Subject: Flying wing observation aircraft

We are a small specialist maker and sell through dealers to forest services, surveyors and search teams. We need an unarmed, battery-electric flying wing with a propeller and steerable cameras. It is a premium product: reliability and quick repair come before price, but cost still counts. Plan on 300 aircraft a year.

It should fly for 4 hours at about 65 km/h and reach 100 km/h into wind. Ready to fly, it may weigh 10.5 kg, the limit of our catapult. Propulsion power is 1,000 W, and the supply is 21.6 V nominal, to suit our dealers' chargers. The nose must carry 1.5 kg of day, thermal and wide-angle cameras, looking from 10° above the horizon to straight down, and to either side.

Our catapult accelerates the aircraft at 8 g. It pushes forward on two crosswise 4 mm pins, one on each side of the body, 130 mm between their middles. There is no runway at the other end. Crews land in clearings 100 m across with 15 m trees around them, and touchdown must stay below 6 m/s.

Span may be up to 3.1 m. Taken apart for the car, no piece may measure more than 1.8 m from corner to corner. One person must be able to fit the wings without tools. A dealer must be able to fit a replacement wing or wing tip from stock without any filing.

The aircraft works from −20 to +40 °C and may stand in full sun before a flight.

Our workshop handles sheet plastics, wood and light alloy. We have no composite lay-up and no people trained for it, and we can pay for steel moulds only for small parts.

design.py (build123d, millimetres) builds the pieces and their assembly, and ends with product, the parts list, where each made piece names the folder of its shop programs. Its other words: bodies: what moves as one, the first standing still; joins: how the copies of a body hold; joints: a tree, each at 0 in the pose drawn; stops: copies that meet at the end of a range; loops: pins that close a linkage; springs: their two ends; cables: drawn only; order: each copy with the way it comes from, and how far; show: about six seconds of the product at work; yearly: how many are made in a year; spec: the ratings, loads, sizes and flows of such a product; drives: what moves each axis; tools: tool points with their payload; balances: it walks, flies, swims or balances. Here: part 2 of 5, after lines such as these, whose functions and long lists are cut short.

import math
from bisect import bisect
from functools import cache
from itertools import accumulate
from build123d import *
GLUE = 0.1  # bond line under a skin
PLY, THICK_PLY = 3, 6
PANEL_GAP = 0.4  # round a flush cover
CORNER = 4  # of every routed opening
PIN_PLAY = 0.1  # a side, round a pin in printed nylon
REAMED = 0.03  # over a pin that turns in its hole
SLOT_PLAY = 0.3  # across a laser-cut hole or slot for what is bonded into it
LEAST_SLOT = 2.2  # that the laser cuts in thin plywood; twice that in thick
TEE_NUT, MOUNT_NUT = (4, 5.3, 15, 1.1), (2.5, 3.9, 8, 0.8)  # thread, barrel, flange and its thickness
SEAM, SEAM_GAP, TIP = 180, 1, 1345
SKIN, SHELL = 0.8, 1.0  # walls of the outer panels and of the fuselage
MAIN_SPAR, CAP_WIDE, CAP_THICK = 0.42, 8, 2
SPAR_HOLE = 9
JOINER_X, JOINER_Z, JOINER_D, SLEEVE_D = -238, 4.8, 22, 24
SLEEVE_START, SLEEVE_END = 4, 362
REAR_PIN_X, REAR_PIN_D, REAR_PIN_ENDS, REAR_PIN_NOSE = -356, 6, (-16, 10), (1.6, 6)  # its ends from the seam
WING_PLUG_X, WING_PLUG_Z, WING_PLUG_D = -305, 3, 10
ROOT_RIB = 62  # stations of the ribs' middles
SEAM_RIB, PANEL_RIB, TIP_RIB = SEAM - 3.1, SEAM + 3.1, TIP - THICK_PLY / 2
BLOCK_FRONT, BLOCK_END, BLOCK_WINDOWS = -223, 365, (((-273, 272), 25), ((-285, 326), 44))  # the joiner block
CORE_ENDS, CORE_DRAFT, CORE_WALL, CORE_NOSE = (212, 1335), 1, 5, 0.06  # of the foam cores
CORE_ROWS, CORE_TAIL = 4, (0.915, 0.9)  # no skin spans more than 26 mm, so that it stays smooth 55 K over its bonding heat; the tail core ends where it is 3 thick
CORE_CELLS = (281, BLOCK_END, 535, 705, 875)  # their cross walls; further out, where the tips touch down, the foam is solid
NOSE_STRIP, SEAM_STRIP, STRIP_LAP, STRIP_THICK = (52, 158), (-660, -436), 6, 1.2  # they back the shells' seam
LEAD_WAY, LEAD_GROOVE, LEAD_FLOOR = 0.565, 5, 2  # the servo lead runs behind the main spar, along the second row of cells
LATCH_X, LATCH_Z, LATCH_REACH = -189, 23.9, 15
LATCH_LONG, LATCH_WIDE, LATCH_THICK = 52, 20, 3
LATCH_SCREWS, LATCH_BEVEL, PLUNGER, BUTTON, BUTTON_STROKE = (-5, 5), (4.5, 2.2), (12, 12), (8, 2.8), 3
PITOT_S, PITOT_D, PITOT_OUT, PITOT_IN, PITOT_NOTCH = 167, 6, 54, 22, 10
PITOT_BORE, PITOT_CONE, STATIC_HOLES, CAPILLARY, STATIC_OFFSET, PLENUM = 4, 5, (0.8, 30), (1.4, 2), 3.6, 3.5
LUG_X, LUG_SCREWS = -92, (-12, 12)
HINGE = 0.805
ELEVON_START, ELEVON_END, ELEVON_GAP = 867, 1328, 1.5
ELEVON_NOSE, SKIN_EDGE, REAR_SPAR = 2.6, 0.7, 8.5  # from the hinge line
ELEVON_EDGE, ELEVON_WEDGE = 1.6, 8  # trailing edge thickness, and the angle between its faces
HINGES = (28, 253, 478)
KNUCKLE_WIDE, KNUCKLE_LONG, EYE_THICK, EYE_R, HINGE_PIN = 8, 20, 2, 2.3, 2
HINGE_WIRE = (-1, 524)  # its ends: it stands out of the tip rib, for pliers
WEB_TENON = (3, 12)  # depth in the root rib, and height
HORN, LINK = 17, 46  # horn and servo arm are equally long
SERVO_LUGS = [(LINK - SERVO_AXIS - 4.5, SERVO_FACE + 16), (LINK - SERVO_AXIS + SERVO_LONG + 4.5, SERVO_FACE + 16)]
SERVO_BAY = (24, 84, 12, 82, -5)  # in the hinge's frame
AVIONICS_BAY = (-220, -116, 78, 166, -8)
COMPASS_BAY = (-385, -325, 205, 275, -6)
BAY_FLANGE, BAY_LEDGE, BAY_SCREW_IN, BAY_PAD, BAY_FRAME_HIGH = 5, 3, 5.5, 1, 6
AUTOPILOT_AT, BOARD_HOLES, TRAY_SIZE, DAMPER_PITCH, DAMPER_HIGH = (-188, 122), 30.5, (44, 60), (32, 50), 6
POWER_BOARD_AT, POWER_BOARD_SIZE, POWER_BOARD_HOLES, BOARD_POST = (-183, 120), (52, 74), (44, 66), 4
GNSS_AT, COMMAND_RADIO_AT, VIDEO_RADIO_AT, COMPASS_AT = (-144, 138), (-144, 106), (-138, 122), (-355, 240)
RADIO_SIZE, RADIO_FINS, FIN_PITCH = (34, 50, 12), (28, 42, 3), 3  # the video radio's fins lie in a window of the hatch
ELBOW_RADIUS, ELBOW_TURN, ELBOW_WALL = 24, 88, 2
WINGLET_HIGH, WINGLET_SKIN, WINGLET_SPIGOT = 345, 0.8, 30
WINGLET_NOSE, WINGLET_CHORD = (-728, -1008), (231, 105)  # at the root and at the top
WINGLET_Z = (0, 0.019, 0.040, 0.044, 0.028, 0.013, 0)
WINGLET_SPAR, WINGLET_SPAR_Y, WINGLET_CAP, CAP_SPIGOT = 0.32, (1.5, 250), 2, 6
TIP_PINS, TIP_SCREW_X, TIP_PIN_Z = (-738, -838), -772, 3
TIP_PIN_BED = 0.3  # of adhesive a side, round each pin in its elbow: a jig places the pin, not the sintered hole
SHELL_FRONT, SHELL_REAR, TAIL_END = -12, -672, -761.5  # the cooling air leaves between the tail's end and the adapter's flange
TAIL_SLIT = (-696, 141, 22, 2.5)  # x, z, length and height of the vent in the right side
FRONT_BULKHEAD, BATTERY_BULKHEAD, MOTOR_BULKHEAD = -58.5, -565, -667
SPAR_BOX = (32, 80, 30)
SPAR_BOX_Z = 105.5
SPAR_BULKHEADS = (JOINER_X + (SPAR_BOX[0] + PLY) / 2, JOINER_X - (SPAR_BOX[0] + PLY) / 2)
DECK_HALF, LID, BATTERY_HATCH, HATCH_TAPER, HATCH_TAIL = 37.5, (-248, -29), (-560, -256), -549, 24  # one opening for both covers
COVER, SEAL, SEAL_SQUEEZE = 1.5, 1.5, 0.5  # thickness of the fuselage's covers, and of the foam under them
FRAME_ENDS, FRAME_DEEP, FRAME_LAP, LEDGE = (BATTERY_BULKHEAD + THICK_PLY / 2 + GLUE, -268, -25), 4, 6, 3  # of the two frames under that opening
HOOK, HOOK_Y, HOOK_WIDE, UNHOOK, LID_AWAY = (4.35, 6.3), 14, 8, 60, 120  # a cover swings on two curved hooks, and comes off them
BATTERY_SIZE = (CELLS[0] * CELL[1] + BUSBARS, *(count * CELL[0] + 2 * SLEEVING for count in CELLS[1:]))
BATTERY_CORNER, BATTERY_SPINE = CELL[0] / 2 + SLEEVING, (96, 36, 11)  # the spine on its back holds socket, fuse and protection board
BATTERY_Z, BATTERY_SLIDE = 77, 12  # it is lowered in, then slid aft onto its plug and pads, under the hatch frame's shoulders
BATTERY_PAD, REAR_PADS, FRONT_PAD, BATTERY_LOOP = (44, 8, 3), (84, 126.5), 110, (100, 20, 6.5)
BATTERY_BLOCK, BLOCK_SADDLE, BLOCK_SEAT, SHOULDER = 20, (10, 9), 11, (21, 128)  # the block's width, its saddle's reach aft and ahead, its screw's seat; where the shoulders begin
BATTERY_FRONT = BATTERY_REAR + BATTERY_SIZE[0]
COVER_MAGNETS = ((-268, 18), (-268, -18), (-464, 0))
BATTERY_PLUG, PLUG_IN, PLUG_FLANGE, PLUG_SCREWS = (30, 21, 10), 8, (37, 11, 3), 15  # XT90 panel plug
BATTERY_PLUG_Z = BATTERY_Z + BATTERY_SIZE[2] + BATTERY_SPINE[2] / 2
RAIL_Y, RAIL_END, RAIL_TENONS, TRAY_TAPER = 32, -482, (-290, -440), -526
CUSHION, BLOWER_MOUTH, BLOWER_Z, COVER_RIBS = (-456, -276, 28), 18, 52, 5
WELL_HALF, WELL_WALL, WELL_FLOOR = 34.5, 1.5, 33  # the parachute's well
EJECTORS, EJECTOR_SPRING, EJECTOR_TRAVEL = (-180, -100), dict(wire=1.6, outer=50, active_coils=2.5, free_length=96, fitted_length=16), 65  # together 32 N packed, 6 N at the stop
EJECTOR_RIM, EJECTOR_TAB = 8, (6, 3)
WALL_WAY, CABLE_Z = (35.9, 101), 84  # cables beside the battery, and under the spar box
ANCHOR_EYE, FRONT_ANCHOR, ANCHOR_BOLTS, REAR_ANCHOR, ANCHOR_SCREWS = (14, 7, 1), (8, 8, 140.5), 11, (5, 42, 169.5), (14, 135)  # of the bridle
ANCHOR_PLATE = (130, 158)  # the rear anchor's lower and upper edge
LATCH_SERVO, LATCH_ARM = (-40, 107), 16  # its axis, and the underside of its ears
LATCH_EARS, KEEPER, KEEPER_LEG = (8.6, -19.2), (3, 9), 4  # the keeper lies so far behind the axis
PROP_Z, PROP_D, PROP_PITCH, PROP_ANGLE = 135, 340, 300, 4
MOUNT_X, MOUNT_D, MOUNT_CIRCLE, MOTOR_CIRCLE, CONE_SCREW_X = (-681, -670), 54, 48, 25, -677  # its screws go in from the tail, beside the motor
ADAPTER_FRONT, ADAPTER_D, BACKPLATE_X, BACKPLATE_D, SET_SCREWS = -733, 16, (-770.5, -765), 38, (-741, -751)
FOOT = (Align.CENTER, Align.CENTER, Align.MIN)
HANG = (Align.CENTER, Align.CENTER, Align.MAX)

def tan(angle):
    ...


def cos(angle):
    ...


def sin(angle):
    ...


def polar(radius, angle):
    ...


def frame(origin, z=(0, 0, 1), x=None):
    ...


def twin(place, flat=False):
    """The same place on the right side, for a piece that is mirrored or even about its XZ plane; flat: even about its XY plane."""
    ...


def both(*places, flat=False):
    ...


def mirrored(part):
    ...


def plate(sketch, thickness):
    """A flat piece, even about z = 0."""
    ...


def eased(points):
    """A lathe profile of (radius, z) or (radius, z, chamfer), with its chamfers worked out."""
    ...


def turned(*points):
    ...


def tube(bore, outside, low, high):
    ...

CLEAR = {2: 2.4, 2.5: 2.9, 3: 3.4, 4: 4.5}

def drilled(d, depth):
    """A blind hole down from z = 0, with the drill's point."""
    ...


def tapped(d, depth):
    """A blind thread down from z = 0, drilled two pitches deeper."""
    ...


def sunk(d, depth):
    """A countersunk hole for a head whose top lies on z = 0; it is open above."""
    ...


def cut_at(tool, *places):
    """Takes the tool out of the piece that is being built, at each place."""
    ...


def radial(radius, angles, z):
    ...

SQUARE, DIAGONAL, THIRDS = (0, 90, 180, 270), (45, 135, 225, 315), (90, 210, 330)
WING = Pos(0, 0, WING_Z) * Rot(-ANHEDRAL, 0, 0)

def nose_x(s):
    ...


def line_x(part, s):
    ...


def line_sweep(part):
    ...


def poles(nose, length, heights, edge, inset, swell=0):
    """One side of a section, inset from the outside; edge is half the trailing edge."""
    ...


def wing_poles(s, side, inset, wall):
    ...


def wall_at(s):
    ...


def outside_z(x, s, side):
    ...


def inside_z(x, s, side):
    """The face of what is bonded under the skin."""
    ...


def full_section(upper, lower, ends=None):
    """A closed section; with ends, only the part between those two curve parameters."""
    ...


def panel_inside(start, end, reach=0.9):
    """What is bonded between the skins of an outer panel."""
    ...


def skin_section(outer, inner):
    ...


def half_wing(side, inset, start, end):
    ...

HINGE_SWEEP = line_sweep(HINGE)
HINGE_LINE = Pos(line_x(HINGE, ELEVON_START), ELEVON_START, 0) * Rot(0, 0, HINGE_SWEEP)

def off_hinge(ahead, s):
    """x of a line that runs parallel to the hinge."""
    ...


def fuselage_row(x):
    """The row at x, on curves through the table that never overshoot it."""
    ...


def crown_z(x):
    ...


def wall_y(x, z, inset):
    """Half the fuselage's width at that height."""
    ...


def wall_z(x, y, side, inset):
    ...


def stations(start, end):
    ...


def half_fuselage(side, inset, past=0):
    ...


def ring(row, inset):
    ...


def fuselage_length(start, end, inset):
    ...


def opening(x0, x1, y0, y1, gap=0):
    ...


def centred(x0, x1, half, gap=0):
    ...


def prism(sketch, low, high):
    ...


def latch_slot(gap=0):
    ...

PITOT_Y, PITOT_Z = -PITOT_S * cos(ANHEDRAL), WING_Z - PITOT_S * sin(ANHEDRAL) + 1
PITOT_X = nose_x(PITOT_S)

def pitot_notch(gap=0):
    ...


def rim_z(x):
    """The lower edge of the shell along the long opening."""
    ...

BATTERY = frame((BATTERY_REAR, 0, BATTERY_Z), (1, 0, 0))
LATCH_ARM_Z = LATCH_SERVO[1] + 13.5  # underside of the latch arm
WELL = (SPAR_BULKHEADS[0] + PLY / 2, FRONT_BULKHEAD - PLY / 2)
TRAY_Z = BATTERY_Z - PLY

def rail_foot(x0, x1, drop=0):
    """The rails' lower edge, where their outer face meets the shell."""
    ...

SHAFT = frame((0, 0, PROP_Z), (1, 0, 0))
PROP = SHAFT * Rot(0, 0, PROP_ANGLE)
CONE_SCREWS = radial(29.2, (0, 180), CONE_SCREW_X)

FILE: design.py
def make_tail_cone():
    front = SHELL_REAR - 0.2
    with BuildPart() as cone:
        add(fuselage_length(TAIL_END, front, 0))
        with BuildPart(mode=Mode.SUBTRACT):
            add(fuselage_length(TAIL_END - 2, front + 2, 1.2))
            with Locations((CONE_SCREW_X, 0, PROP_Z)):
                Box(10, 80, 10, mode=Mode.SUBTRACT)  # pads that grip the motor mount
        cut_at(tube(0, MOUNT_D + 0.2, MOUNT_X[0] - 2, MOUNT_X[1]), SHAFT)
        cut_at(sunk(2.5, 6), *[SHAFT * place for place in CONE_SCREWS])
        cut_at(tube(0, 5, 0, 40), *[PROP * radial(0, (270,), x)[0] for x in SET_SCREWS])  # for the key, and to drain
        with BuildSketch(Plane.XZ):
            with Locations(TAIL_SLIT[:2]):
                SlotOverall(*TAIL_SLIT[2:])
        extrude(amount=40, mode=Mode.SUBTRACT)
    return cone.part


# ---------------------------------------------------------------- inside the fuselage


def across(x):
    """Place of a bulkhead: its x is the aircraft's y, its y the aircraft's z."""
    return frame((x, 0, 0), (1, 0, 0))


def bulkhead_outline(x, thickness=PLY, inset=SHELL + GLUE):
    rows = [fuselage_row(x + way * thickness / 2) for way in (-1, 1)]
    row = [max(r[k] for r in rows) if k == 2 else min(r[k] for r in rows) for k in range(7)]
    return across(row[0]).inverse() * Face(ring(row, inset))


def under_frame(x, arched):
    """A bulkhead's outline, less the room for the deck frame."""
    with BuildSketch() as outline:
        add(bulkhead_outline(x))
        with Locations((0, rim_z(x + PLY / 2) - FRAME_LAP - 0.3)):
            Rectangle(100, 50, align=(Align.CENTER, Align.MIN), mode=Mode.SUBTRACT)
        if arched:
            add(bulkhead_outline(x, inset=FRAME_DEEP + GLUE))
    return outline.sketch


WALL_Y, WALL_TENON = WELL_HALF + WELL_WALL / 2, (62, 12)  # the z of the tenon's middle, and its height


def well_end(x, arched, cables):
    """With slots for the well's walls, and notches outside them for the cables."""
    with BuildSketch() as outline:
        add(under_frame(x, arched))
        with Locations(*[(way * (WELL_HALF - GLUE + LEAST_SLOT / 2), WALL_TENON[0]) for way in (-1, 1)]):
            Rectangle(LEAST_SLOT, WALL_TENON[1] + SLOT_PLAY, mode=Mode.SUBTRACT)
        with Locations(*[(way * (WELL_HALF + WELL_WALL + 10), sum(cables) / 2) for way in (-1, 1)]):
            RectangleRounded(20, cables[1] - cables[0], 2, mode=Mode.SUBTRACT)
    return outline.sketch


def make_front_bulkhead():
    with BuildSketch() as sketch:
        add(well_end(FRONT_BULKHEAD, True, (78, 106)))
        with Locations((0, LATCH_ARM_Z - 4)):
            RectangleRounded(2 * WELL_HALF + 1, 40, 1, align=(Align.CENTER, Align.MIN), mode=Mode.SUBTRACT)  # the lid's front rib and catch
    return plate(sketch, PLY)


def make_front_spar_bulkhead():
    with BuildSketch() as sketch:
        add(well_end(SPAR_BULKHEADS[0], False, (72, 91)))
    return plate(sketch, PLY)


TENON = 30


def make_rear_spar_bulkhead():
    with BuildSketch() as sketch:
        add(under_frame(SPAR_BULKHEADS[1], True))
        with Locations((-28, CABLE_Z + 2), (28, CABLE_Z + 2)):
            RectangleRounded(26, 14, 4, mode=Mode.SUBTRACT)  # cables, and the blower's air from the battery bay
        with Locations((0, BLOWER_Z)):
            RectangleRounded(40, 20, 6, mode=Mode.SUBTRACT)  # faces the blower's mouth
        with Locations((0, TRAY_Z + PLY / 2)):
            Rectangle(TENON + SLOT_PLAY, PLY + SLOT_PLAY, mode=Mode.SUBTRACT)
        with Locations(*[(way * HOOK_Y, crown_z(SPAR_BULKHEADS[1])) for way in (-1, 1)]):
            Rectangle(HOOK_WIDE + 2, 2 * HOOK[1] + 2, mode=Mode.SUBTRACT)  # the hatch's hooks
    return plate(sketch, PLY)


ANCHOR_HOLES, PLUG_HOLES = ([Pos(way * y, z, THICK_PLY / 2) for way in (-1, 1)] for y, z in (ANCHOR_SCREWS, (PLUG_SCREWS, BATTERY_PLUG_Z)))  # countersunk, so that no head meets the battery


def make_battery_bulkhead():  # stops the battery at launch, and carries its plug and the bridle's rear anchor
    seam = fuselage_row(BATTERY_BULKHEAD)[-1]
    with BuildSketch() as sketch:
        add(bulkhead_outline(BATTERY_BULKHEAD, THICK_PLY))
        with Locations((0, BATTERY_PLUG_Z)):
            Rectangle(BATTERY_PLUG[1] + SLOT_PLAY, BATTERY_PLUG[2] + SLOT_PLAY, mode=Mode.SUBTRACT)
        with Locations((0, sum(REAR_PADS) / 2)):
            RectangleRounded(40, 25, 3, mode=Mode.SUBTRACT)  # air from the inlet
        with Locations(*[(way * 44, seam) for way in (-1, 1)]):
            Rectangle(2 * (44 - wall_y(BATTERY_BULKHEAD - THICK_PLY / 2, seam - STRIP_LAP, SHELL + GLUE + STRIP_THICK)) + 0.2, 2 * STRIP_LAP + 1.2, mode=Mode.SUBTRACT)  # seam strips
        with Locations(*[(way * (WALL_WAY[0] + 4), WALL_WAY[1]) for way in (-1, 1)]):
            RectangleRounded(15, 10, 3, mode=Mode.SUBTRACT)  # cables
        with Locations((0, BATTERY_Z + GLUE)):
            Rectangle(TENON + SLOT_PLAY, 2 * THICK_PLY, align=(Align.CENTER, Align.MAX), mode=Mode.SUBTRACT)  # an open notch for the tray's tenon
    with BuildPart() as bulkhead:
        add(plate(sketch, THICK_PLY))
        cut_at(sunk(3, THICK_PLY), *ANCHOR_HOLES, *PLUG_HOLES)
    return bulkhead.part


MOUNT_PILOT, VENT_R, VENT_D = 14, 20, 6


def make_motor_bulkhead():
    with BuildSketch() as sketch:
        add(bulkhead_outline(MOTOR_BULKHEAD, THICK_PLY))
        with Locations((0, PROP_Z)):
            Circle((MOUNT_PILOT + SLOT_PLAY) / 2, mode=Mode.SUBTRACT)
            with PolarLocations(MOUNT_CIRCLE / 2, 4, 45):
                Circle(MOUNT_NUT[1] / 2 + 0.05, mode=Mode.SUBTRACT)
            with PolarLocations(VENT_R, 2, 90):
                Circle(VENT_D / 2 + 0.5, mode=Mode.SUBTRACT)  # in line with the mount's vents
        with Locations((0, PROP_Z - 22)):
            RectangleRounded(38, 30, 6, align=(Align.CENTER, Align.MAX), mode=Mode.SUBTRACT)  # motor leads and cooling air
    return plate(sketch, THICK_PLY)


BAY_FRONT = SPAR_BULKHEADS[1] - PLY / 2
RAIL_TENON = 20
BLOCK_ENDS = (BATTERY_FRONT, BAY_FRONT - BATTERY_PAD[2])
BLOCK_SCREW = Pos(sum(BLOCK_ENDS) / 2, 0, BATTERY_Z + BLOCK_SEAT)


def make_battery_tray():  # bonded to the shell along both edges
    rear = BATTERY_BULKHEAD + THICK_PLY / 2
    edge = [(x, wall_y(x, TRAY_Z, SHELL + GLUE)) for x in stations(BAY_FRONT, TRAY_TAPER)[:-1] + stations(TRAY_TAPER, rear)]
    with BuildSketch() as sketch:
        with BuildLine():
            Spline(*edge)
            Polyline(edge[-1], (rear, TENON / 2), (rear - THICK_PLY, TENON / 2), (rear - THICK_PLY, 0), (BAY_FRONT + PLY, 0), (BAY_FRONT + PLY, TENON / 2), (BAY_FRONT, TENON / 2), edge[0])
        make_face()
        with Locations(*[(x, RAIL_Y) for x in RAIL_TENONS]):
            Rectangle(RAIL_TENON + SLOT_PLAY, THICK_PLY + SLOT_PLAY, mode=Mode.SUBTRACT)
        mirror(about=Plane.XZ)
        with Locations(*COVER_MAGNETS):
            Circle(3 + SLOT_PLAY / 2, mode=Mode.SUBTRACT)
        with Locations((sum(BLOCK_ENDS) / 2, 0)):
            Circle((TEE_NUT[1] + SLOT_PLAY) / 2, mode=Mode.SUBTRACT)
    return plate(sketch, PLY)


def make_battery_block():  # screwed down ahead of the battery: it keeps it on its plug, and its saddle holds the front end down
    (rear, front), (aft, ahead), top = BLOCK_ENDS, BLOCK_SADDLE, BATTERY_Z + BATTERY_SIZE[2]
    with BuildPart() as block:
        with BuildSketch(Plane.XZ):
            Polygon(*eased([(rear, BATTERY_Z, 1), (front, BATTERY_Z, 2), (front, top), (rear, top)]), align=None)
        extrude(amount=BATTERY_BLOCK / 2, both=True)
        with Locations((rear - aft, 0, top - BATTERY_CORNER / 2)):
            Box(aft + ahead, 2 * (DECK_HALF - LEDGE - PANEL_GAP), 20, align=(Align.MIN, Align.CENTER, Align.MIN))
        add(half_fuselage(1, COVER + 1) + prism(centred(rear - 1, front + 1, BATTERY_BLOCK), BATTERY_Z, top - 10), mode=Mode.INTERSECT)
        extrude(BATTERY * battery_section(0), amount=BATTERY_SIZE[0], mode=Mode.SUBTRACT)
        cut_at(turned((0, -BLOCK_SEAT), (CLEAR[4] / 2, -BLOCK_SEAT), (CLEAR[4] / 2, 0), (4, 0), (4, 80), (0, 80)), BLOCK_SCREW)
    return block.part


def make_tray_rail():  # x is the aircraft's x, y its z
    foot = rail_foot(RAIL_END, BAY_FRONT)
    with BuildSketch() as sketch:
        with BuildLine():
            Spline(*foot)
            Polyline(foot[-1], (BAY_FRONT, TRAY_Z), (RAIL_END, TRAY_Z), foot[0])
        make_face()
        with Locations(*[(x, TRAY_Z) for x in RAIL_TENONS]):
            Rectangle(RAIL_TENON, 2 * PLY)
    return plate(sketch, THICK_PLY)


def sleeve_bores():
    """Each bore's mouth, facing outward along the span, and its depth."""
    mouth = WING * frame((JOINER_X, SPAR_BOX[1] / 2 + 2, JOINER_Z), (0, 1, 0))
    return [Pos(-JOINER_X, 0, -SPAR_BOX_Z) * place for place in both(mouth)], SPAR_BOX[1] / 2 + 2 - SLEEVE_START


SPAR_BOX_TOP, ANCHOR_THREAD = SPAR_BOX_Z + SPAR_BOX[2] / 2, 9.2
ANCHOR_THREADS = [Pos(way * ANCHOR_BOLTS, 0, SPAR_BOX[2] / 2) for way in (-1, 1)]


def make_spar_box():
    mouths, depth = sleeve_bores()
    with BuildPart() as box:
        Box(*SPAR_BOX)
        cut_at(drilled(SLEEVE_D + 0.1, depth), *mouths)
        cut_at(tapped(4, ANCHOR_THREAD), *ANCHOR_THREADS)
    return box.part


def anchor_bolt_places():
    return [frame((way * ANCHOR_BOLTS, FRONT_ANCHOR[1], 0), (0, 1, 0)) for way in (-1, 1)]


def cord_eye(thick):
    """A hole whose edges are eased for the cord."""
    bore, ease = ANCHOR_EYE[1] / 2, ANCHOR_EYE[2]
    return turned((0, -thick / 2), (bore + ease, -thick / 2), (bore, ease - thick / 2), (bore, thick / 2 - ease), (bore + ease, thick / 2), (0, thick / 2))


def make_front_anchor():  # for the bridle's front leg, bolted on the spar box; y is up
    thick, foot, eye = FRONT_ANCHOR
    with BuildSketch() as sketch:
        Rectangle(SPAR_BOX[0], foot, align=(Align.CENTER, Align.MIN))
        with Locations((0, eye - SPAR_BOX_TOP)):
            Rectangle(ANCHOR_EYE[0], eye - SPAR_BOX_TOP, align=(Align.CENTER, Align.MAX))
            Circle(ANCHOR_EYE[0] / 2)
    with BuildPart() as anchor:
        add(plate(sketch, thick))
        cut_at(cord_eye(thick), Pos(0, eye - SPAR_BOX_TOP))
        cut_at(tube(0, CLEAR[4], -foot, 0), *anchor_bolt_places())
    return anchor.part


def make_rear_anchor():  # for the bridle's rear leg, bolted and bonded behind the battery bulkhead; the battery's plug goes through it
    (thick, wide, eye), (low, high) = REAR_ANCHOR, ANCHOR_PLATE
    with BuildSketch() as sketch:
        with Locations((0, low)):
            RectangleRounded(wide, high - low, 3, align=(Align.CENTER, Align.MIN))
            Rectangle(ANCHOR_EYE[0], eye - low, align=(Align.CENTER, Align.MIN))
        with Locations((0, eye)):
            Circle(ANCHOR_EYE[0] / 2)
        with Locations((0, BATTERY_PLUG_Z)):
            Rectangle(BATTERY_PLUG[1] + SLOT_PLAY, BATTERY_PLUG[2] + SLOT_PLAY, mode=Mode.SUBTRACT)
    with BuildPart() as anchor:
        add(plate(sketch, thick))
        cut_at(cord_eye(thick), Pos(0, eye))
        cut_at(tube(0, CLEAR[3], -2 * thick, 0), *ANCHOR_HOLES, *PLUG_HOLES)
    return anchor.part


EJECTOR_Z = WELL_FLOOR + EJECTOR_SPRING["fitted_length"]  # underside of the plate
SPRING_BORE = EJECTOR_SPRING["outer"] - 2 * EJECTOR_SPRING["wire"]
TAB_Z, TAB_DROP = EJECTOR_Z + EJECTOR_RIM - EJECTOR_TAB[1], 1


def make_well_wall():  # its slots guide and stop the ejector; x is the aircraft's x, y its z
    top = [(x, wall_z(x, WELL_HALF + WELL_WALL, 1, FRAME_DEEP + GLUE)) for x in stations(*WELL)]
    with BuildSketch() as sketch:
        with BuildLine():
            Spline(*top)
            Polyline(top[-1], (WELL[1], EJECTOR_Z), (WELL[0], EJECTOR_Z), top[0])
        make_face()
        with Locations((sum(WELL) / 2, WALL_TENON[0])):
            Rectangle(WELL[1] - WELL[0] + 2 * PLY, WALL_TENON[1])
        with Locations(*[(x, TAB_Z - TAB_DROP) for x in EJECTORS]):
            Rectangle(EJECTOR_TAB[0] + 0.6, TAB_DROP + EJECTOR_TRAVEL + EJECTOR_TAB[1], align=(Align.CENTER, Align.MIN), mode=Mode.SUBTRACT)
    return plate(sketch, WELL_WALL)


def spring_seats(z, way):
    return [frame((x, 0, z), (0, 0, way)) * turned((SPRING_BORE / 2 - 2, 0), (SPRING_BORE / 2 - 0.3, 0), (SPRING_BORE / 2 - 0.3, 4, 0.8), (SPRING_BORE / 2 - 2, 4)) for x in EJECTORS]


def make_ejector_base():  # bonded in the belly
    with BuildPart() as base:
        with BuildSketch(Pos(sum(EJECTORS) / 2, 0, WELL_FLOOR)):
            SlotCenterToCenter(EJECTORS[1] - EJECTORS[0], EJECTOR_SPRING["outer"] + 1)
            Circle(16, mode=Mode.SUBTRACT)
        extrude(amount=-10)
        add(half_fuselage(-1, SHELL + GLUE), mode=Mode.INTERSECT)
        add(spring_seats(WELL_FLOOR, 1))
        with Locations(*[(x, 0, WELL_FLOOR) for x in EJECTORS]):
            Hole(SPRING_BORE / 2 - 3)
    return base.part


def make_ejector_plate():
    outline = lambda gap: centred(WELL[0] + 0.5, WELL[1] - 0.5, WELL_HALF - 0.3, gap)
    with BuildPart() as tray:
        add(prism(outline(0), EJECTOR_Z, EJECTOR_Z + EJECTOR_RIM))
        with Locations(*[(x, 0, TAB_Z) for x in EJECTORS]):
            Box(EJECTOR_TAB[0], 2 * (WELL_HALF + 2 * WELL_WALL), EJECTOR_TAB[1], align=FOOT)
        add(prism(outline(COVER), EJECTOR_Z + COVER, TRAY_Z), mode=Mode.SUBTRACT)
        add(spring_seats(EJECTOR_Z, -1))
    return tray.part


def make_ejector_spring():
    return tube(SPRING_BORE, EJECTOR_SPRING["outer"], 0, EJECTOR_SPRING["fitted_length"])


LATCH_AXIS = frame((LATCH_SERVO[0], 0, LATCH_SERVO[1]), (0, 0, 1), (0, 1, 0))
MICRO_CASE, MICRO_FLANGE = (22.8, 12.2), 32.3
MICRO_MIDDLE = sum(LATCH_EARS) / 2


def make_latch_servo_bracket():  # the latch arm slides under its keeper, which takes the lid's pull off the servo's shaft
    foot, (near, far) = LATCH_SERVO[0] - FRONT_BULKHEAD - PLY / 2, KEEPER
    gap = MICRO_FLANGE + 1
    with BuildPart() as keeper:
        with Locations((MICRO_MIDDLE, near, 0)):
            Box(gap + 2 * KEEPER_LEG, far - near, 30, align=(Align.CENTER, Align.MIN, Align.MIN))
            Box(gap, far - near, LATCH_ARM_Z + 2 - LATCH_SERVO[1], align=(Align.CENTER, Align.MIN, Align.MIN), mode=Mode.SUBTRACT)
        add(LATCH_AXIS.inverse() * half_fuselage(1, FRAME_DEEP), mode=Mode.INTERSECT)
    with BuildPart() as bracket:
        with Locations((MICRO_MIDDLE, foot, 0)):
            Box(gap + 2 * KEEPER_LEG, foot + 6, 8, align=(Align.CENTER, Align.MAX, Align.MAX))
            Box(gap + 2 * KEEPER_LEG, 3, 12, align=(Align.CENTER, Align.MAX, Align.MAX))
        with Locations((MICRO_MIDDLE, 0, 0)):
            Box(MICRO_CASE[0] + 0.4, MICRO_CASE[1] + 0.4, 20, mode=Mode.SUBTRACT)
        with Locations(*[(x, 0, 0) for x in LATCH_EARS]):
            Hole(0.85)
        add(keeper.part)
    return bracket.part


# ---------------------------------------------------------------- ribs and spars


def at_station(s):
    """Place of a rib: its x is the wing's x, its y the wing's z."""
    return WING * frame((0, s, 0), (0, -1, 0))


def rib_outline(s, thickness, front, rear):
    """The wing's inside between two x, as far as both faces of the rib have room."""
    xs = [front + (rear - front) * (k / 16) ** 1.7 for k in range(17)]
    upper, lower = ([(x, side * min(side * inside_z(x, s + way * thickness / 2, side) for way in (-1, 1))) for x in xs] for side in (1, -1))
    with BuildSketch() as outline:
        with BuildLine():
            Spline(*upper)
            Line(upper[-1], lower[-1])
            Spline(*lower[::-1])
            Line(lower[0], upper[0])
        make_face()
    return outline.sketch


def rib_nose(s, thickness):
    return line_x(0.02, s + thickness / 2)


def rib_tail(s, thickness):
    return line_x(0.93, s - thickness / 2)


def lightening(s, parts, rim=5):
    """Holes at those parts of the chord, as (place, diameter)."""
    ends = [(line_x(part, s), inside_z(line_x(part, s), s, 1), inside_z(line_x(part, s), s, -1)) for part in parts]
    return [((x, (top + low) / 2), math.floor(top - low - 2 * rim)) for x, top, low in ends]


def holed(outline, holes):
    with BuildSketch() as sketch:
        add(outline)
        for place, d in holes:
            with Locations(place):
                Circle(d / 2, mode=Mode.SUBTRACT)
    return sketch


SLEEVE_HOLE = ((JOINER_X, JOINER_Z), SLEEVE_D + SLOT_PLAY)
REAR_PIN_HOLE = ((REAR_PIN_X, 1), REAR_PIN_D + 0.1)
REAR_PIN_PROFILE = [
    (0, REAR_PIN_ENDS[0]), (REAR_PIN_NOSE[0] / 2, REAR_PIN_ENDS[0]), (REAR_PIN_D / 2, REAR_PIN_ENDS[0] + REAR_PIN_NOSE[1]), (REAR_PIN_D / 2, REAR_PIN_ENDS[1], 0.5), (0, REAR_PIN_ENDS[1]),
]
LUG_Z = 2


def make_root_rib():
    holes = [SLEEVE_HOLE, ((WING_PLUG_X + 8, WING_PLUG_Z), 12), *(((LUG_X + x, LUG_Z), CLEAR[3]) for x in LUG_SCREWS)]
    with BuildSketch() as sketch:
        add(holed(rib_outline(ROOT_RIB, THICK_PLY, rib_nose(ROOT_RIB, THICK_PLY), rib_tail(ROOT_RIB, THICK_PLY)), holes).sketch)
        with Locations((-165, 6)):
            SlotOverall(100, 22, mode=Mode.SUBTRACT)  # cables
    return plate(sketch, THICK_PLY)


def seam_rib(s, parts):
    holes = [SLEEVE_HOLE, REAR_PIN_HOLE, ((WING_PLUG_X, WING_PLUG_Z), WING_PLUG_D + SLOT_PLAY), *lightening(s, parts)]
    with BuildSketch() as sketch:
        add(holed(rib_outline(s, THICK_PLY, rib_nose(s, THICK_PLY), rib_tail(s, THICK_PLY)), holes).sketch)
        with Locations((LATCH_X, LATCH_Z - 1)):
            Rectangle(LATCH_WIDE + 2 * PANEL_GAP, 10, align=(Align.CENTER, Align.MIN), mode=Mode.SUBTRACT)
    return sketch


def make_seam_rib():
    return plate(seam_rib(SEAM_RIB, ()), THICK_PLY)


RIB_FACE = PANEL_RIB + THICK_PLY / 2
SPAR_SWEEP = line_sweep(MAIN_SPAR)
SPAR_START, SPAR_END = RIB_FACE + 2, TIP_RIB - THICK_PLY / 2 - 2
SPAR_LONG = (SPAR_END - SPAR_START) / cos(SPAR_SWEEP)
SPAR_LINE = frame((line_x(MAIN_SPAR, SPAR_START), SPAR_START, 0), (*polar(1, SPAR_SWEEP), 0), (*polar(1, SPAR_SWEEP + 90), 0))
MAIN_WEB = WING * SPAR_LINE


def off_spar(ahead, s):
    """A point on a line that runs parallel to the main spar."""
    return line_x(MAIN_SPAR, s) + ahead / cos(SPAR_SWEEP), s


def web_edge(s, side):
    """Where the web meets a cap."""
    reach = CAP_WIDE / 2 / cos(SPAR_SWEEP)
    ends = [side * (min(side * inside_z(line_x(MAIN_SPAR, t) + dx, t, side) for dx in (-reach, 0, reach)) - CAP_THICK) for t in (SPAR_START, SPAR_END)]
    return ends[0] + (ends[1] - ends[0]) * (s - SPAR_START) / (SPAR_END - SPAR_START)


def web_middle(s):
    return (web_edge(s, 1) + web_edge(s, -1)) / 2


def crossing(wide, thick, sweep):
    """Length of the slot in a rib of that thickness, where something of that width crosses it aslant."""
    return wide / cos(sweep) + thick * tan(sweep) + SLOT_PLAY


def make_panel_root_rib():
    deep, high = WEB_TENON
    with BuildSketch() as sketch:
        add(seam_rib(PANEL_RIB, (0.09, 0.17)).sketch)
        with Locations((line_x(MAIN_SPAR, RIB_FACE - deep / 2), web_middle(SPAR_START))):
            Rectangle(crossing(PLY, deep, SPAR_SWEEP), high + SLOT_PLAY, mode=Mode.SUBTRACT)
    return plate(sketch, THICK_PLY)


def make_main_web():
    along = lambda s: (s - SPAR_START) / cos(SPAR_SWEEP)
    with BuildSketch() as sketch:
        Polygon(*[(along(s), web_edge(s, side)) for s, side in ((SPAR_START, -1), (SPAR_END, -1), (SPAR_END, 1), (SPAR_START, 1))], align=None)
        with Locations((0, web_middle(SPAR_START))):
            Rectangle(-2 * along(RIB_FACE - WEB_TENON[0]), WEB_TENON[1])
        with Locations(*[(along(s), web_middle(s)) for s in range(ELEVON_START, TIP - 40, 80)]):
            SlotOverall(36, SPAR_HOLE, mode=Mode.SUBTRACT)
    return plate(sketch, PLY)


def cap_place(side):
    slope = math.degrees(math.atan((web_edge(SPAR_END, side) - web_edge(SPAR_START, side)) / SPAR_LONG))
    return SPAR_LINE * Pos(0, web_edge(SPAR_START, side)) * Rot(0, 0, slope) * Pos(0, side * CAP_THICK / 2)


def make_spar_cap():
    with BuildPart() as cap:
        Box(math.floor(SPAR_LONG), CAP_THICK, CAP_WIDE, align=(Align.MIN, Align.CENTER, Align.CENTER))
    return cap.part


def plan(*corners):
    with BuildSketch() as sketch:
        Polygon(*corners, align=None)
    return sketch.sketch


def block_outline():
    start, web = RIB_FACE + GLUE, PLY / 2 + GLUE
    return plan((BLOCK_FRONT, start), (BLOCK_FRONT, BLOCK_END), off_spar(web, BLOCK_END), off_spar(web, start))


SLEEVE_MOUTH, SLEEVE_DEEP = frame((JOINER_X, RIB_FACE + GLUE, JOINER_Z), (0, -1, 0)), BLOCK_END + 1 - RIB_FACE


@cache
def make_left_joiner_block():  # fills the wing from sleeve to spar; bonded to root rib, web, both caps and both skins
    with BuildPart() as block:
        add(panel_inside(SEAM + 1, BLOCK_END + 1))
        add(prism(holed(block_outline(), BLOCK_WINDOWS).sketch, -40, 40), mode=Mode.INTERSECT)
        for side in (1, -1):
            with Locations(cap_place(side) * Pos(0, side * 4)):
                Box(SPAR_LONG, CAP_THICK + 2 * GLUE + 8, CAP_WIDE + 2 * GLUE, mode=Mode.SUBTRACT)
        cut_at(tube(0, SLEEVE_HOLE[1], -SLEEVE_DEEP, 0), SLEEVE_MOUTH)
    return block.part


def make_right_joiner_block():
    return mirrored(make_left_joiner_block())

def foam_core(inside, outline, *grooves, lies=Location()):
    """It fills the room between two skins, and draws out of its mould to both sides of z = 0."""
    with BuildPart() as core:
        extrude(lies * outline, amount=30, both=True, taper=CORE_DRAFT)
        add(lies * inside, mode=Mode.INTERSECT)
        for groove in grooves:
            extrude(lies * Pos(0, 0, LEAD_FLOOR) * groove, amount=30, dir=(0, 0, 1), taper=-CORE_DRAFT, mode=Mode.SUBTRACT)
    return core.part


CORE_LIES, CORE_EDGE = Rot(0, 0, -SPAR_SWEEP), CAP_WIDE / 2 + GLUE  # a swept core lies straight in its mould


def wing_core(outline, *grooves):
    return foam_core(panel_inside(SEAM + 1, TIP), outline, *grooves, lies=CORE_LIES)


def cells(front, rear, walls, rows=CORE_ROWS):
    """Openings between two lines of the wing, and between the cross walls that begin at those stations."""
    def side(k, way, s):
        return front(s) + (rear(s) - front(s)) * k / rows + way * CORE_WALL / 2 / cos(SPAR_SWEEP) * (0 < k < rows), s

    with BuildSketch() as sketch:
        for s0, s1 in zip(walls, walls[1:]):
            for k in range(rows):
                Polygon(side(k, -1, s0 + CORE_WALL), side(k, -1, s1), side(k + 1, 1, s1), side(k + 1, 1, s0 + CORE_WALL), align=None)
        fillet(sketch.vertices(), CORNER)
    return sketch.sketch


@cache
def make_left_nose_core():  # carries both skins, and backs their seam along the leading edge
    (s0, s1), x, s = CORE_ENDS, BLOCK_FRONT + GLUE, BLOCK_END + GLUE
    nose = lambda s: line_x(CORE_NOSE, s)
    with BuildSketch() as outline:
        Polygon((nose_x(s0) + 5, s0), (nose_x(s1) + 5, s1), off_spar(CORE_EDGE, s1), off_spar(CORE_EDGE, s), (x, s), (x, s0), align=None)
        add(cells(nose, lambda s: x + CORE_WALL, (s0, CORE_CELLS[0]), CORE_ROWS - 1), mode=Mode.SUBTRACT)
        add(cells(nose, lambda s: off_spar(CORE_EDGE + CORE_WALL, s)[0], CORE_CELLS[1:]), mode=Mode.SUBTRACT)
    return wing_core(outline.sketch)


def make_right_nose_core():
    return mirrored(make_left_nose_core())


def bay_room(bay):
    return opening(*bay[:4], -BAY_FLANGE - 1)


LEAD_END = ELEVON_START + 48  # the groove opens into the servo's room


def rear_core(lead_start, walls, *rooms):
    (s0, s1), rear = CORE_ENDS, REAR_SPAR + PLY / 2 + GLUE
    with BuildSketch() as outline:
        Polygon(off_spar(-CORE_EDGE, s0), off_spar(-CORE_EDGE, s1), (off_hinge(rear, s1), s1), (off_hinge(rear, s0), s0), align=None)
        add([HINGE_LINE * bay_room(SERVO_BAY), *rooms], mode=Mode.SUBTRACT)
        add(cells(lambda s: off_spar(-CORE_EDGE - CORE_WALL, s)[0], lambda s: off_hinge(rear + CORE_WALL, s), walls), mode=Mode.SUBTRACT)
    ends = ((1, lead_start), (1, LEAD_END), (-1, LEAD_END), (-1, lead_start))
    return wing_core(outline.sketch, plan(*[(line_x(LEAD_WAY, s) + way * LEAD_GROOVE / 2, s) for way, s in ends]))


def make_left_rear_core():
    return rear_core(SEAM, (CORE_ENDS[0], *CORE_CELLS))


def make_right_rear_core():  # with room for the compass
    return mirrored(rear_core(COMPASS_BAY[3] - 10, CORE_CELLS, bay_room(COMPASS_BAY)))


@cache
def make_left_tail_core():  # backs both skins behind the rear spar, from the root rib to the elevon
    (s0, s1), front = (SPAR_START, TAIL_RIBS[0] - PLY), REAR_SPAR - PLY / 2 - GLUE
    outline = plan((off_hinge(front, s0), s0), (off_hinge(front, s1), s1), (line_x(CORE_TAIL[1], s1), s1), (line_x(CORE_TAIL[0], s0), s0))
    return foam_core(panel_inside(SEAM + 1, TIP, 0.95), outline, lies=CORE_LIES)


def make_right_tail_core():
    return mirrored(make_left_tail_core())


def make_rear_pin():  # its bullet nose finds the hole in the seam rib
    return turned(*REAR_PIN_PROFILE)


WIRE_HOLES = [frame((line_x(HINGE, TIP + 1), 0, way * (TIP + 1 - TIP_RIB)), (-sin(HINGE_SWEEP), 0, way * cos(HINGE_SWEEP)), (0, 1, 0)) for way in (-1, 1)]  # in line with either wing's hinge
TIP_HOLES = [*(((x, TIP_PIN_Z), 4.1) for x in TIP_PINS), ((TIP_SCREW_X, TIP_PIN_Z), 5.4)]


def make_tip_rib():
    outline = rib_outline(TIP_RIB, THICK_PLY, rib_nose(TIP_RIB, THICK_PLY), rib_tail(TIP_RIB, THICK_PLY))
    with BuildPart() as rib:
        add(plate(holed(outline, TIP_HOLES), THICK_PLY))
        for place in WIRE_HOLES:
            cut_at(tube(0, HINGE_PIN + SLOT_PLAY, -2 * THICK_PLY, 0), place)
    return rib.part


TAIL_RIBS = (ELEVON_START - ELEVON_GAP - PLY / 2, ELEVON_END + ELEVON_GAP + PLY / 2)


def tail_rib(s):  # closes the wing beside the elevon
    return rib_outline(s, PLY, off_hinge(REAR_SPAR - PLY / 2 - 0.05, s + PLY / 2), rib_tail(s, PLY))


def make_inner_tail_rib():  # stops the hinge wire
    return plate(holed(tail_rib(TAIL_RIBS[0]), []), PLY)


def make_outer_tail_rib():
    with BuildSketch() as sketch:
        add(tail_rib(TAIL_RIBS[1]))
        with Locations((line_x(HINGE, TAIL_RIBS[1]), 0)):
            SlotOverall(crossing(HINGE_PIN, PLY, HINGE_SWEEP) + SLOT_PLAY, HINGE_PIN + SLOT_PLAY, mode=Mode.SUBTRACT)  # the hinge wire
    return plate(sketch, PLY)


REAR_WEB = WING * HINGE_LINE * frame((REAR_SPAR, 0, 0), (1, 0, 0))
EYE_TENON = 3


def make_rear_spar():
    def room(along, side):
        corners = [(HINGE_LINE * Pos(REAR_SPAR + way * PLY / 2, along)).position for way in (-1, 1)]
        return along, side * min(side * inside_z(p.X, p.Y, side) for p in corners)

    first, last = ((s - ELEVON_START - REAR_SPAR * sin(HINGE_SWEEP)) / cos(HINGE_SWEEP) for s in (SPAR_START - 1, SPAR_END + 1))
    with BuildSketch() as sketch:
        Polygon(room(first, -1), room(last, -1), room(last, 1), room(first, 1), align=None)
        with Locations(*[(y, 0) for y in HINGES]):
            Rectangle(EYE_THICK + SLOT_PLAY, EYE_TENON + SLOT_PLAY, mode=Mode.SUBTRACT)
    return plate(sketch, PLY)


def latch_seat(deep):
    """Bonded behind a seam rib; z = 0 is the latch's seat, y runs from the seam."""
    start, end = SEAM - SEAM_RIB + THICK_PLY / 2, LATCH_REACH + PLUNGER[0] / 2 + 2
    with BuildPart() as block:
        with BuildSketch(Plane.YZ):
            Polygon((start, 0), (start, -20), (start + 3, -20), (end, -deep), (end, 0), align=None)
        extrude(amount=LATCH_WIDE / 2 - 0.5, both=True)
    return block.part


def make_latch_block():  # in the panel
    with BuildPart() as block:
        add(latch_seat(8))
        with Locations(*[(x, LATCH_REACH, 0) for x in LATCH_SCREWS]):
            Hole(2, 7)
    return block.part


def make_button_block():  # in the centre section
    with BuildPart() as block:
        add(latch_seat(PLUNGER[1] + 2))
        with Locations((0, LATCH_REACH, 0)):
            Hole(PLUNGER[0] / 2 + PIN_PLAY, PLUNGER[1])
    return block.part


def make_wing_latch():  # its bevel pushes the button down as the panel slides home, and a finger does so to free it
    (run, rise), nose = LATCH_BEVEL, -LATCH_LONG / 2
    with BuildPart() as latch:
        with BuildSketch():
            SlotOverall(LATCH_LONG, LATCH_WIDE, rotation=90)
        extrude(amount=LATCH_THICK)
        with BuildSketch(Plane.YZ):
            Polygon((nose + run, 0), (nose, rise), (nose, 0), align=None)
        extrude(amount=LATCH_WIDE, both=True, mode=Mode.SUBTRACT)
        with Locations((0, -LATCH_REACH, LATCH_THICK)):
            CounterSinkHole(BUTTON[0] / 2 + PIN_PLAY, BUTTON[0] / 2 + 1.5, counter_sink_angle=90)
        cut_at(sunk(3, 5), *[Pos(x, LATCH_REACH, LATCH_THICK) for x in LATCH_SCREWS])
    return latch.part


def make_catapult_lug():  # a hook that opens aft; the catapult's cradle pushes on it
    with BuildSketch() as sketch:
        Polygon((-17, 7), (-17, -3), (-9, -6), (-9, -13), (0, -13), (0, -18), (-9, -18), (-9, -22), (3, -22), (10, -13), (10, -6), (17, -3), (17, 7), align=None)
        fillet(sketch.vertices(), 1.2)
        with Locations(*[(x, LUG_Z) for x in LUG_SCREWS]):
            Circle(CLEAR[3] / 2, mode=Mode.SUBTRACT)
    return plate(sketch, PLY)


PITOT = frame((PITOT_X, PITOT_Y, PITOT_Z), (1, 0, 0))


PITOT_BACK, HOSE_SEAT = -PITOT_IN - 2 * PLENUM, 6
PITOT_PORTS = [PITOT * Pos(-offset, 0, PITOT_BACK - HOSE_SEAT) for offset in (0, STATIC_OFFSET)]  # total and static pressure
TUBE_END, NOSE_SPIGOT, CORE_END = PITOT_OUT - PITOT_CONE, 6, PITOT_OUT - 2


def make_pitot_holder():  # fills its notch in the leading edge, and is bonded to the seam rib
    s0, s1 = PITOT_S - 15, SEAM_RIB
    with BuildPart() as holder:
        add((WING * Solid.make_loft([full_section(*(wing_poles(s, side, 0, SHELL) for side in (1, -1))) for s in (s0, s1)], ruled=True)).mirror(Plane.XZ))
        add(pitot_notch(GLUE), mode=Mode.INTERSECT)
        with Locations(twin(WING * Pos(PITOT_X + PITOT_BACK, SEAM_RIB - THICK_PLY / 2, 1))):
            Box(-PITOT_BACK - 10, 11, 9.6, align=(Align.MIN, Align.MIN, Align.CENTER))
        cut_at(tube(0, PITOT_D + 2 * PIN_PLAY, -PITOT_IN, 10), PITOT)
        with BuildSketch(Plane(PITOT * Pos(-STATIC_OFFSET / 2, 0, -PITOT_IN))):  # joins the tube's bore to the static port
            SlotCenterToCenter(STATIC_OFFSET, PITOT_BORE)
        extrude(amount=-PLENUM, mode=Mode.SUBTRACT)
        cut_at(tube(0, CAPILLARY[1] + PIN_PLAY, 0, HOSE_SEAT + PLENUM + 1), *PITOT_PORTS)
        cut_at(tube(0, 2, 0, 12), frame((PITOT_X - 11, PITOT_Y, PITOT_Z), (0, 0, -1)))  # the glue goes in here
    return holder.part


STATIC_PORTS = radial(PITOT_D / 2, SQUARE, PITOT_OUT - STATIC_HOLES[1])


def make_pitot_tube():  # the static pressure runs in it, round the capillary
    with BuildPart() as probe:
        add(tube(PITOT_BORE, PITOT_D, -PITOT_IN, TUBE_END))
        cut_at(tube(0, STATIC_HOLES[0], -PITOT_D / 2 + 1, 0), *STATIC_PORTS)
    return probe.part


NOSE_BORE = CAPILLARY[1] + 0.1
NOSE_PROFILE = [
    (NOSE_BORE / 2, TUBE_END - NOSE_SPIGOT), (PITOT_BORE / 2 - 0.05, TUBE_END - NOSE_SPIGOT, 0.3), (PITOT_BORE / 2 - 0.05, TUBE_END), (PITOT_D / 2, TUBE_END), (1.8, PITOT_OUT), (NOSE_BORE / 2, PITOT_OUT),
]


def make_pitot_nose():
    return turned(*NOSE_PROFILE)


# ---------------------------------------------------------------- wing skins and the covers under them


def elevon_notch():
    s0, s1 = ELEVON_START - ELEVON_GAP, ELEVON_END + ELEVON_GAP
    with BuildSketch() as notch:
        Polygon((off_hinge(SKIN_EDGE, s0), s0), (off_hinge(SKIN_EDGE, s1), s1), (off_hinge(-90, s1), s1), (off_hinge(-90, s0), s0), align=None)
        fillet(notch.vertices(), 1.6)
    return notch.sketch


SKIN_TURN = {1: 18, -1: 15}  # a swept skin lies aslant on its sheet


def skin(side, *openings):
    ends, lies = (SEAM + SEAM_GAP / 2, TIP), Rot(0, 0, -SKIN_TURN[side])
    with BuildPart() as part:
        add(lies * Solid.make_loft([skin_section(wing_poles(s, side, 0, SKIN), wing_poles(s, side, SKIN, SKIN)) for s in ends], ruled=True))
        add([lies * prism(hole, -40, 40) for hole in (elevon_notch(), *openings)], mode=Mode.SUBTRACT)
    return part.part


def arm_slot():
    return HINGE_LINE * opening(LINK - 9, LINK + 9, HINGES[0] - 2.3, HINGES[0] + 2.3)


def servo_opening():
    return HINGE_LINE * opening(*SERVO_BAY[:4])


def compass_opening():
    return opening(*COMPASS_BAY[:4])


@cache
def make_left_upper_skin():
    return skin(1, latch_slot(), arm_slot())


def make_right_upper_skin():
    return mirrored(make_left_upper_skin())


def make_left_lower_skin():
    return skin(-1, servo_opening())


def make_right_lower_skin():
    return mirrored(skin(-1, servo_opening(), compass_opening()))


def bay_corners(bay):
    return [(x, y) for x in (bay[0] + BAY_SCREW_IN, bay[1] - BAY_SCREW_IN) for y in (bay[2] + BAY_SCREW_IN, bay[3] - BAY_SCREW_IN)]


def bay_screws(bay, at=Location()):
    spots = [(at * Pos(x, y)).position for x, y in bay_corners(bay)]
    return [frame((p.X, p.Y, outside_z(p.X, p.Y, -1) + 0.3), (0, 0, -1)) for p in spots]


def bay_inserts(bay, at=Location()):
    return [at * frame((x, y, bay[4] + BAY_PAD), (0, 0, -1)) for x, y in bay_corners(bay)]


def under_wing(bay, at, inset):
    s = (at * Pos(*bay_corners(bay)[0])).position.Y
    ends = (AVIONICS_BAY[2] - 8, SEAM - 1) if s < SEAM else (SEAM + 1, TIP)
    return half_wing(-1, inset * (wall_at(s) + GLUE), *ends)


def bay_cover(bay, at=Location(), posts=(), post_top=0, pilot=0):
    """A flush cover with a flat inner face, and posts for what it carries."""
    with BuildPart() as cover:
        add(at * prism(opening(*bay[:4], PANEL_GAP), -20, bay[4]))
        add(under_wing(bay, at, 0), mode=Mode.INTERSECT)
        with Locations(*bay_inserts(bay, at)):
            Cylinder(3.5, BAY_PAD + 0.5, align=FOOT)
        cut_at(sunk(2.5, 8), *bay_screws(bay, at))
        if posts:
            with Locations(*[at * Pos(x, y, post_top) for x, y in posts]):
                Cylinder(3, post_top - bay[4] + 0.5, align=HANG)
                Cylinder(pilot / 2, post_top - bay[4] + 1, align=HANG, mode=Mode.SUBTRACT)
    return cover.part


def bay_frame(bay, at=Location()):
    """Bonded inside the skin round an opening, with an insert at each corner."""
    x0, x1, y0, y1, seat = bay
    with BuildPart() as part:
        add(at * prism(opening(x0, x1, y0, y1, -BAY_FLANGE), -20, seat + BAY_PAD + 1.5))
        add(under_wing(bay, at, 1), mode=Mode.INTERSECT)
        add([at * prism(opening(x0, x1, y0, y1), -20, seat + BAY_PAD), at * prism(opening(x0, x1, y0, y1, BAY_LEDGE), -20, 20)], mode=Mode.SUBTRACT)
        with Locations(*bay_inserts(bay, at)):
            Box(9, 9, BAY_FRAME_HIGH - BAY_PAD, align=HANG)
            Cylinder(1.75, 10, align=HANG, mode=Mode.SUBTRACT)
    return part.part


@cache
def make_left_servo_cover():
    return bay_cover(SERVO_BAY, HINGE_LINE, SERVO_LUGS, -1, 1.7)


def make_right_servo_cover():
    return mirrored(make_left_servo_cover())


@cache
def make_left_servo_frame():
    return bay_frame(SERVO_BAY, HINGE_LINE)


def make_right_servo_frame():
    return mirrored(make_left_servo_frame())


def grid(centre, pitch):
    return [(centre[0] + i * pitch[0] / 2, centre[1] + j * pitch[1] / 2) for i in (-1, 1) for j in (-1, 1)]


def make_autopilot_hatch():
    return bay_cover(AVIONICS_BAY)


POWER_BOARD_Z = AVIONICS_BAY[4] + BOARD_POST


def make_power_hatch():
    with BuildPart() as hatch:
        add(bay_cover(AVIONICS_BAY, Location(), grid(POWER_BOARD_AT, POWER_BOARD_HOLES), POWER_BOARD_Z, 3.5))
        with Locations((*VIDEO_RADIO_AT, AVIONICS_BAY[4])):
            Box(RADIO_FINS[0] + 2 * PANEL_GAP, RADIO_FINS[1] + 2 * PANEL_GAP, 20, mode=Mode.SUBTRACT)
    return mirrored(hatch.part)


@cache
def make_left_hatch_frame():
    return bay_frame(AVIONICS_BAY)


def make_right_hatch_frame():
    return mirrored(make_left_hatch_frame())


def make_compass_cover():
    return mirrored(bay_cover(COMPASS_BAY))


def make_compass_frame():
    return mirrored(bay_frame(COMPASS_BAY))


TRAY_THICK = 1.5


def make_autopilot_tray():
    with BuildSketch() as sketch:
        RectangleRounded(*TRAY_SIZE, 5)
        with GridLocations(BOARD_HOLES, BOARD_HOLES, 2, 2):
            Circle(CLEAR[3] / 2, mode=Mode.SUBTRACT)
        Circle(10, mode=Mode.SUBTRACT)
    return plate(sketch, TRAY_THICK)


BOARD_THICK = 1.6


def make_power_board():
    with BuildPart() as board:
        with BuildSketch():
            RectangleRounded(*POWER_BOARD_SIZE, 3)
            with GridLocations(*POWER_BOARD_HOLES, 2, 2):
                Circle(1.35, mode=Mode.SUBTRACT)
        extrude(amount=BOARD_THICK)
    return board.part


# ---------------------------------------------------------------- elevons

ELEVON_LONG = (ELEVON_END - ELEVON_START) / cos(HINGE_SWEEP)


def elevon_corner(part, s):
    return tuple((HINGE_LINE.inverse() * Pos(part, s)).position)[:2]


ELEVON_PLAN = [elevon_corner(off_hinge(-ELEVON_NOSE, s), s) for s in (ELEVON_START, ELEVON_END)] + [elevon_corner(line_x(1, s), s) for s in (ELEVON_END, ELEVON_START)]


def elevon_thick(x, y):
    (x0, y0), (x1, y1) = ELEVON_PLAN[3], ELEVON_PLAN[2]
    return ELEVON_EDGE + (x - x0 - (x1 - x0) * (y - y0) / (y1 - y0)) * tan(ELEVON_WEDGE)


ELEVON_LIES = Rot(0, ELEVON_WEDGE / 2, 0) * Pos(0, 0, -elevon_thick(0, ELEVON_LONG / 2) / 2)  # its flat underside, about the hinge


def elevon_outline():
    with BuildSketch() as outline:
        Polygon(*ELEVON_PLAN, align=None)
        with Locations(*[(-KNUCKLE_LONG / 2 - 1, y) for y in HINGES]):
            RectangleRounded(KNUCKLE_LONG + 2 + 6, KNUCKLE_WIDE + 0.2, 3, mode=Mode.SUBTRACT)
    return outline.sketch


@cache
def make_left_elevon():
    corners = [Vector(x, y, elevon_thick(x, y)) for x, y in ELEVON_PLAN]
    with BuildPart() as elevon:
        extrude(elevon_outline(), amount=12, dir=(0, 0, 1))
        split(bisect_by=Plane(corners[0], z_dir=(corners[1] - corners[0]).cross(corners[3] - corners[0])), keep=Keep.BOTTOM)
    return elevon.part


def make_right_elevon():
    return mirrored(make_left_elevon())


def on_hinge(y, x=0, z=0):
    """Place on the hinge's frame whose z runs along the hinge, x ahead and y up."""
    return WING * HINGE_LINE * frame((x, y, z), (0, -1, 0))


PIVOT_BORE = HINGE_PIN + REAMED


def knuckle(horn):
    """Bonded in the elevon's slot, with a fork round the wing's eye; x ahead, y up, z along the hinge."""
    nose, tail = (elevon_thick(x, ELEVON_LONG / 2) / 2 for x in (-4, -KNUCKLE_LONG - 2))
    with BuildPart() as part:
        with BuildSketch():
            Polygon((0, EYE_R), (-4, nose), (-KNUCKLE_LONG - 2, tail), (-KNUCKLE_LONG - 2, -tail), (-4, -nose), (0, -EYE_R), align=None)
            Circle(EYE_R)
            Circle(PIVOT_BORE / 2, mode=Mode.SUBTRACT)
        extrude(amount=KNUCKLE_WIDE / 2, both=True)
        Box(2 * (EYE_R + 0.7), 20, EYE_THICK + 0.4, mode=Mode.SUBTRACT)
        if horn:
            with BuildSketch():
                Polygon((-3.2, 3), (-3.2, 6), (2, HORN - 1.6), (-1.8, HORN + 1.8), (-16, 3), (-16, 2), align=None)
                with Locations((0, HORN)):
                    Circle(2.6)
                    Circle(PIVOT_BORE / 2, mode=Mode.SUBTRACT)
            extrude(amount=EYE_THICK / 2, both=True)
    return part.part


def make_knuckle():
    return knuckle(False)


def make_horn():
    return knuckle(True)


def make_hinge_eye():
    shoulder = REAR_SPAR - PLY / 2
    side = [(0, EYE_R), (shoulder, 3), (shoulder, EYE_TENON / 2), (shoulder + PLY, EYE_TENON / 2)]
    with BuildSketch() as sketch:
        Polygon(*side, *[(x, -y) for x, y in side[::-1]], align=None)
        Circle(EYE_R)
        Circle(PIVOT_BORE / 2, mode=Mode.SUBTRACT)
    return plate(sketch, EYE_THICK)


def make_hinge_wire():  # pushed in from the tip, dry; the winglet keeps it in
    return make_dowel(HINGE_PIN, HINGE_WIRE[1] - HINGE_WIRE[0])


# ---------------------------------------------------------------- winglets


def bend_place(turn):
    """A section's place on the elbow: y runs on along the bend, z is the wing's upper side."""
    return Pos(0, TIP, ELBOW_RADIUS) * Rot(turn, 0, 0) * Pos(0, 0, -ELBOW_RADIUS)


WINGLET = WING * bend_place(ELBOW_TURN)


def winglet_poles(y, side, inset):
    nose, length = (a + (b - a) * y / WINGLET_HIGH for a, b in (WINGLET_NOSE, WINGLET_CHORD))
    return [(x, y, side * z) for x, z in poles(nose, length, WINGLET_Z, WINGLET_SKIN, inset)]


def winglet_inside(y0, y1, inset, ends):
    return Solid.make_loft([full_section(*(winglet_poles(y, side, inset) for side in (1, -1)), ends) for y in (y0, y1)], ruled=True)


def elbow_section(t, inset, ends=None):
    sides = []
    for side in (1, -1):
        blend = [[a + (b - a) * t for a, b in zip(p, q)] for p, q in zip(wing_poles(TIP, side, inset, SKIN), winglet_poles(0, side, inset))]
        sides.append([tuple((bend_place(ELBOW_TURN * t) * Pos(x, 0, z)).position) for x, _, z in blend])
    return full_section(*sides, ends)


def winglet_spar_x(y):
    return sum((a + (b - a) * y / WINGLET_HIGH) * f for (a, b), f in ((WINGLET_NOSE, 1), (WINGLET_CHORD, -WINGLET_SPAR)))


WINGLET_SPAR_RUN = Vector(winglet_spar_x(WINGLET_SPAR_Y[1]) - winglet_spar_x(WINGLET_SPAR_Y[0]), WINGLET_SPAR_Y[1] - WINGLET_SPAR_Y[0])
WINGLET_WEB = frame((winglet_spar_x(WINGLET_SPAR_Y[0]), WINGLET_SPAR_Y[0], 0), (WINGLET_SPAR_RUN.Y / 500, -WINGLET_SPAR_RUN.X / 500, 0), tuple(WINGLET_SPAR_RUN))
TIP_SEAT = 8  # the tip screw's head bears this far out
WIRE_POCKET = ELEVON_START + HINGE_WIRE[1] * cos(HINGE_SWEEP) + HINGE_PIN / 2 - TIP


@cache
def make_left_elbow():
    spigot, spar = WINGLET_SKIN + GLUE, bend_place(ELBOW_TURN) * WINGLET_WEB
    with BuildPart() as elbow:
        add(Solid.make_loft([elbow_section(k / 6, 0) for k in range(7)]))
        add(bend_place(ELBOW_TURN) * winglet_inside(0, WINGLET_SPIGOT, spigot, (0.1, 0.85)))
        with BuildPart(mode=Mode.SUBTRACT):  # hollow, with a way out for the powder through the spigot
            add(Solid.make_loft([elbow_section(0.08 + 0.87 * k / 6, ELBOW_WALL, (0.14, 0.8)) for k in range(7)]))
            add(bend_place(ELBOW_TURN) * winglet_inside(-4, WINGLET_SPIGOT + 1, spigot + ELBOW_WALL, (0.24, 0.76)))
            with Locations(*[frame((x, TIP, TIP_PIN_Z), (0, 1, 0)) for x in (*TIP_PINS, TIP_SCREW_X)]):
                Cylinder(5, 11, align=FOOT, mode=Mode.SUBTRACT)
            with Locations(spar):
                Box(2 * WINGLET_SPIGOT + 20, 30, PLY + SLOT_PLAY + 2 * ELBOW_WALL, mode=Mode.SUBTRACT)
        with Locations(spar * Pos(-GLUE, 0)):  # socket for the spar
            Box(2 * WINGLET_SPIGOT, 30, PLY + SLOT_PLAY, align=(Align.MIN, Align.CENTER, Align.CENTER), mode=Mode.SUBTRACT)
        with Locations(frame((line_x(HINGE, TIP), TIP, 0), (0, 1, 0)) * Pos(-1.4, 0)):  # for the end of the hinge wire
            Box(7, HINGE_PIN + 0.6, WIRE_POCKET, align=FOOT, mode=Mode.SUBTRACT)
        with Locations(*[frame((x, TIP, TIP_PIN_Z), (0, -1, 0)) for x in TIP_PINS]):
            Hole(2 + TIP_PIN_BED, 9)
        cut_at(turned((0, -1), (CLEAR[4] / 2, -1), (CLEAR[4] / 2, TIP_SEAT), (4, TIP_SEAT), (4, 40), (0, 40)), frame((TIP_SCREW_X, TIP, TIP_PIN_Z), (0, 1, 0)))
    return elbow.part


def make_right_elbow():
    return mirrored(make_left_elbow())


def winglet_skin(side):
    with BuildPart() as part:
        add(Solid.make_loft([skin_section(winglet_poles(y, side, 0), winglet_poles(y, side, WINGLET_SKIN)) for y in (0, WINGLET_HIGH)], ruled=True))
    return part.part


def make_winglet_skin_a():  # inside on the left wing, outside on the right
    return winglet_skin(1)


def make_winglet_skin_b():
    return winglet_skin(-1)
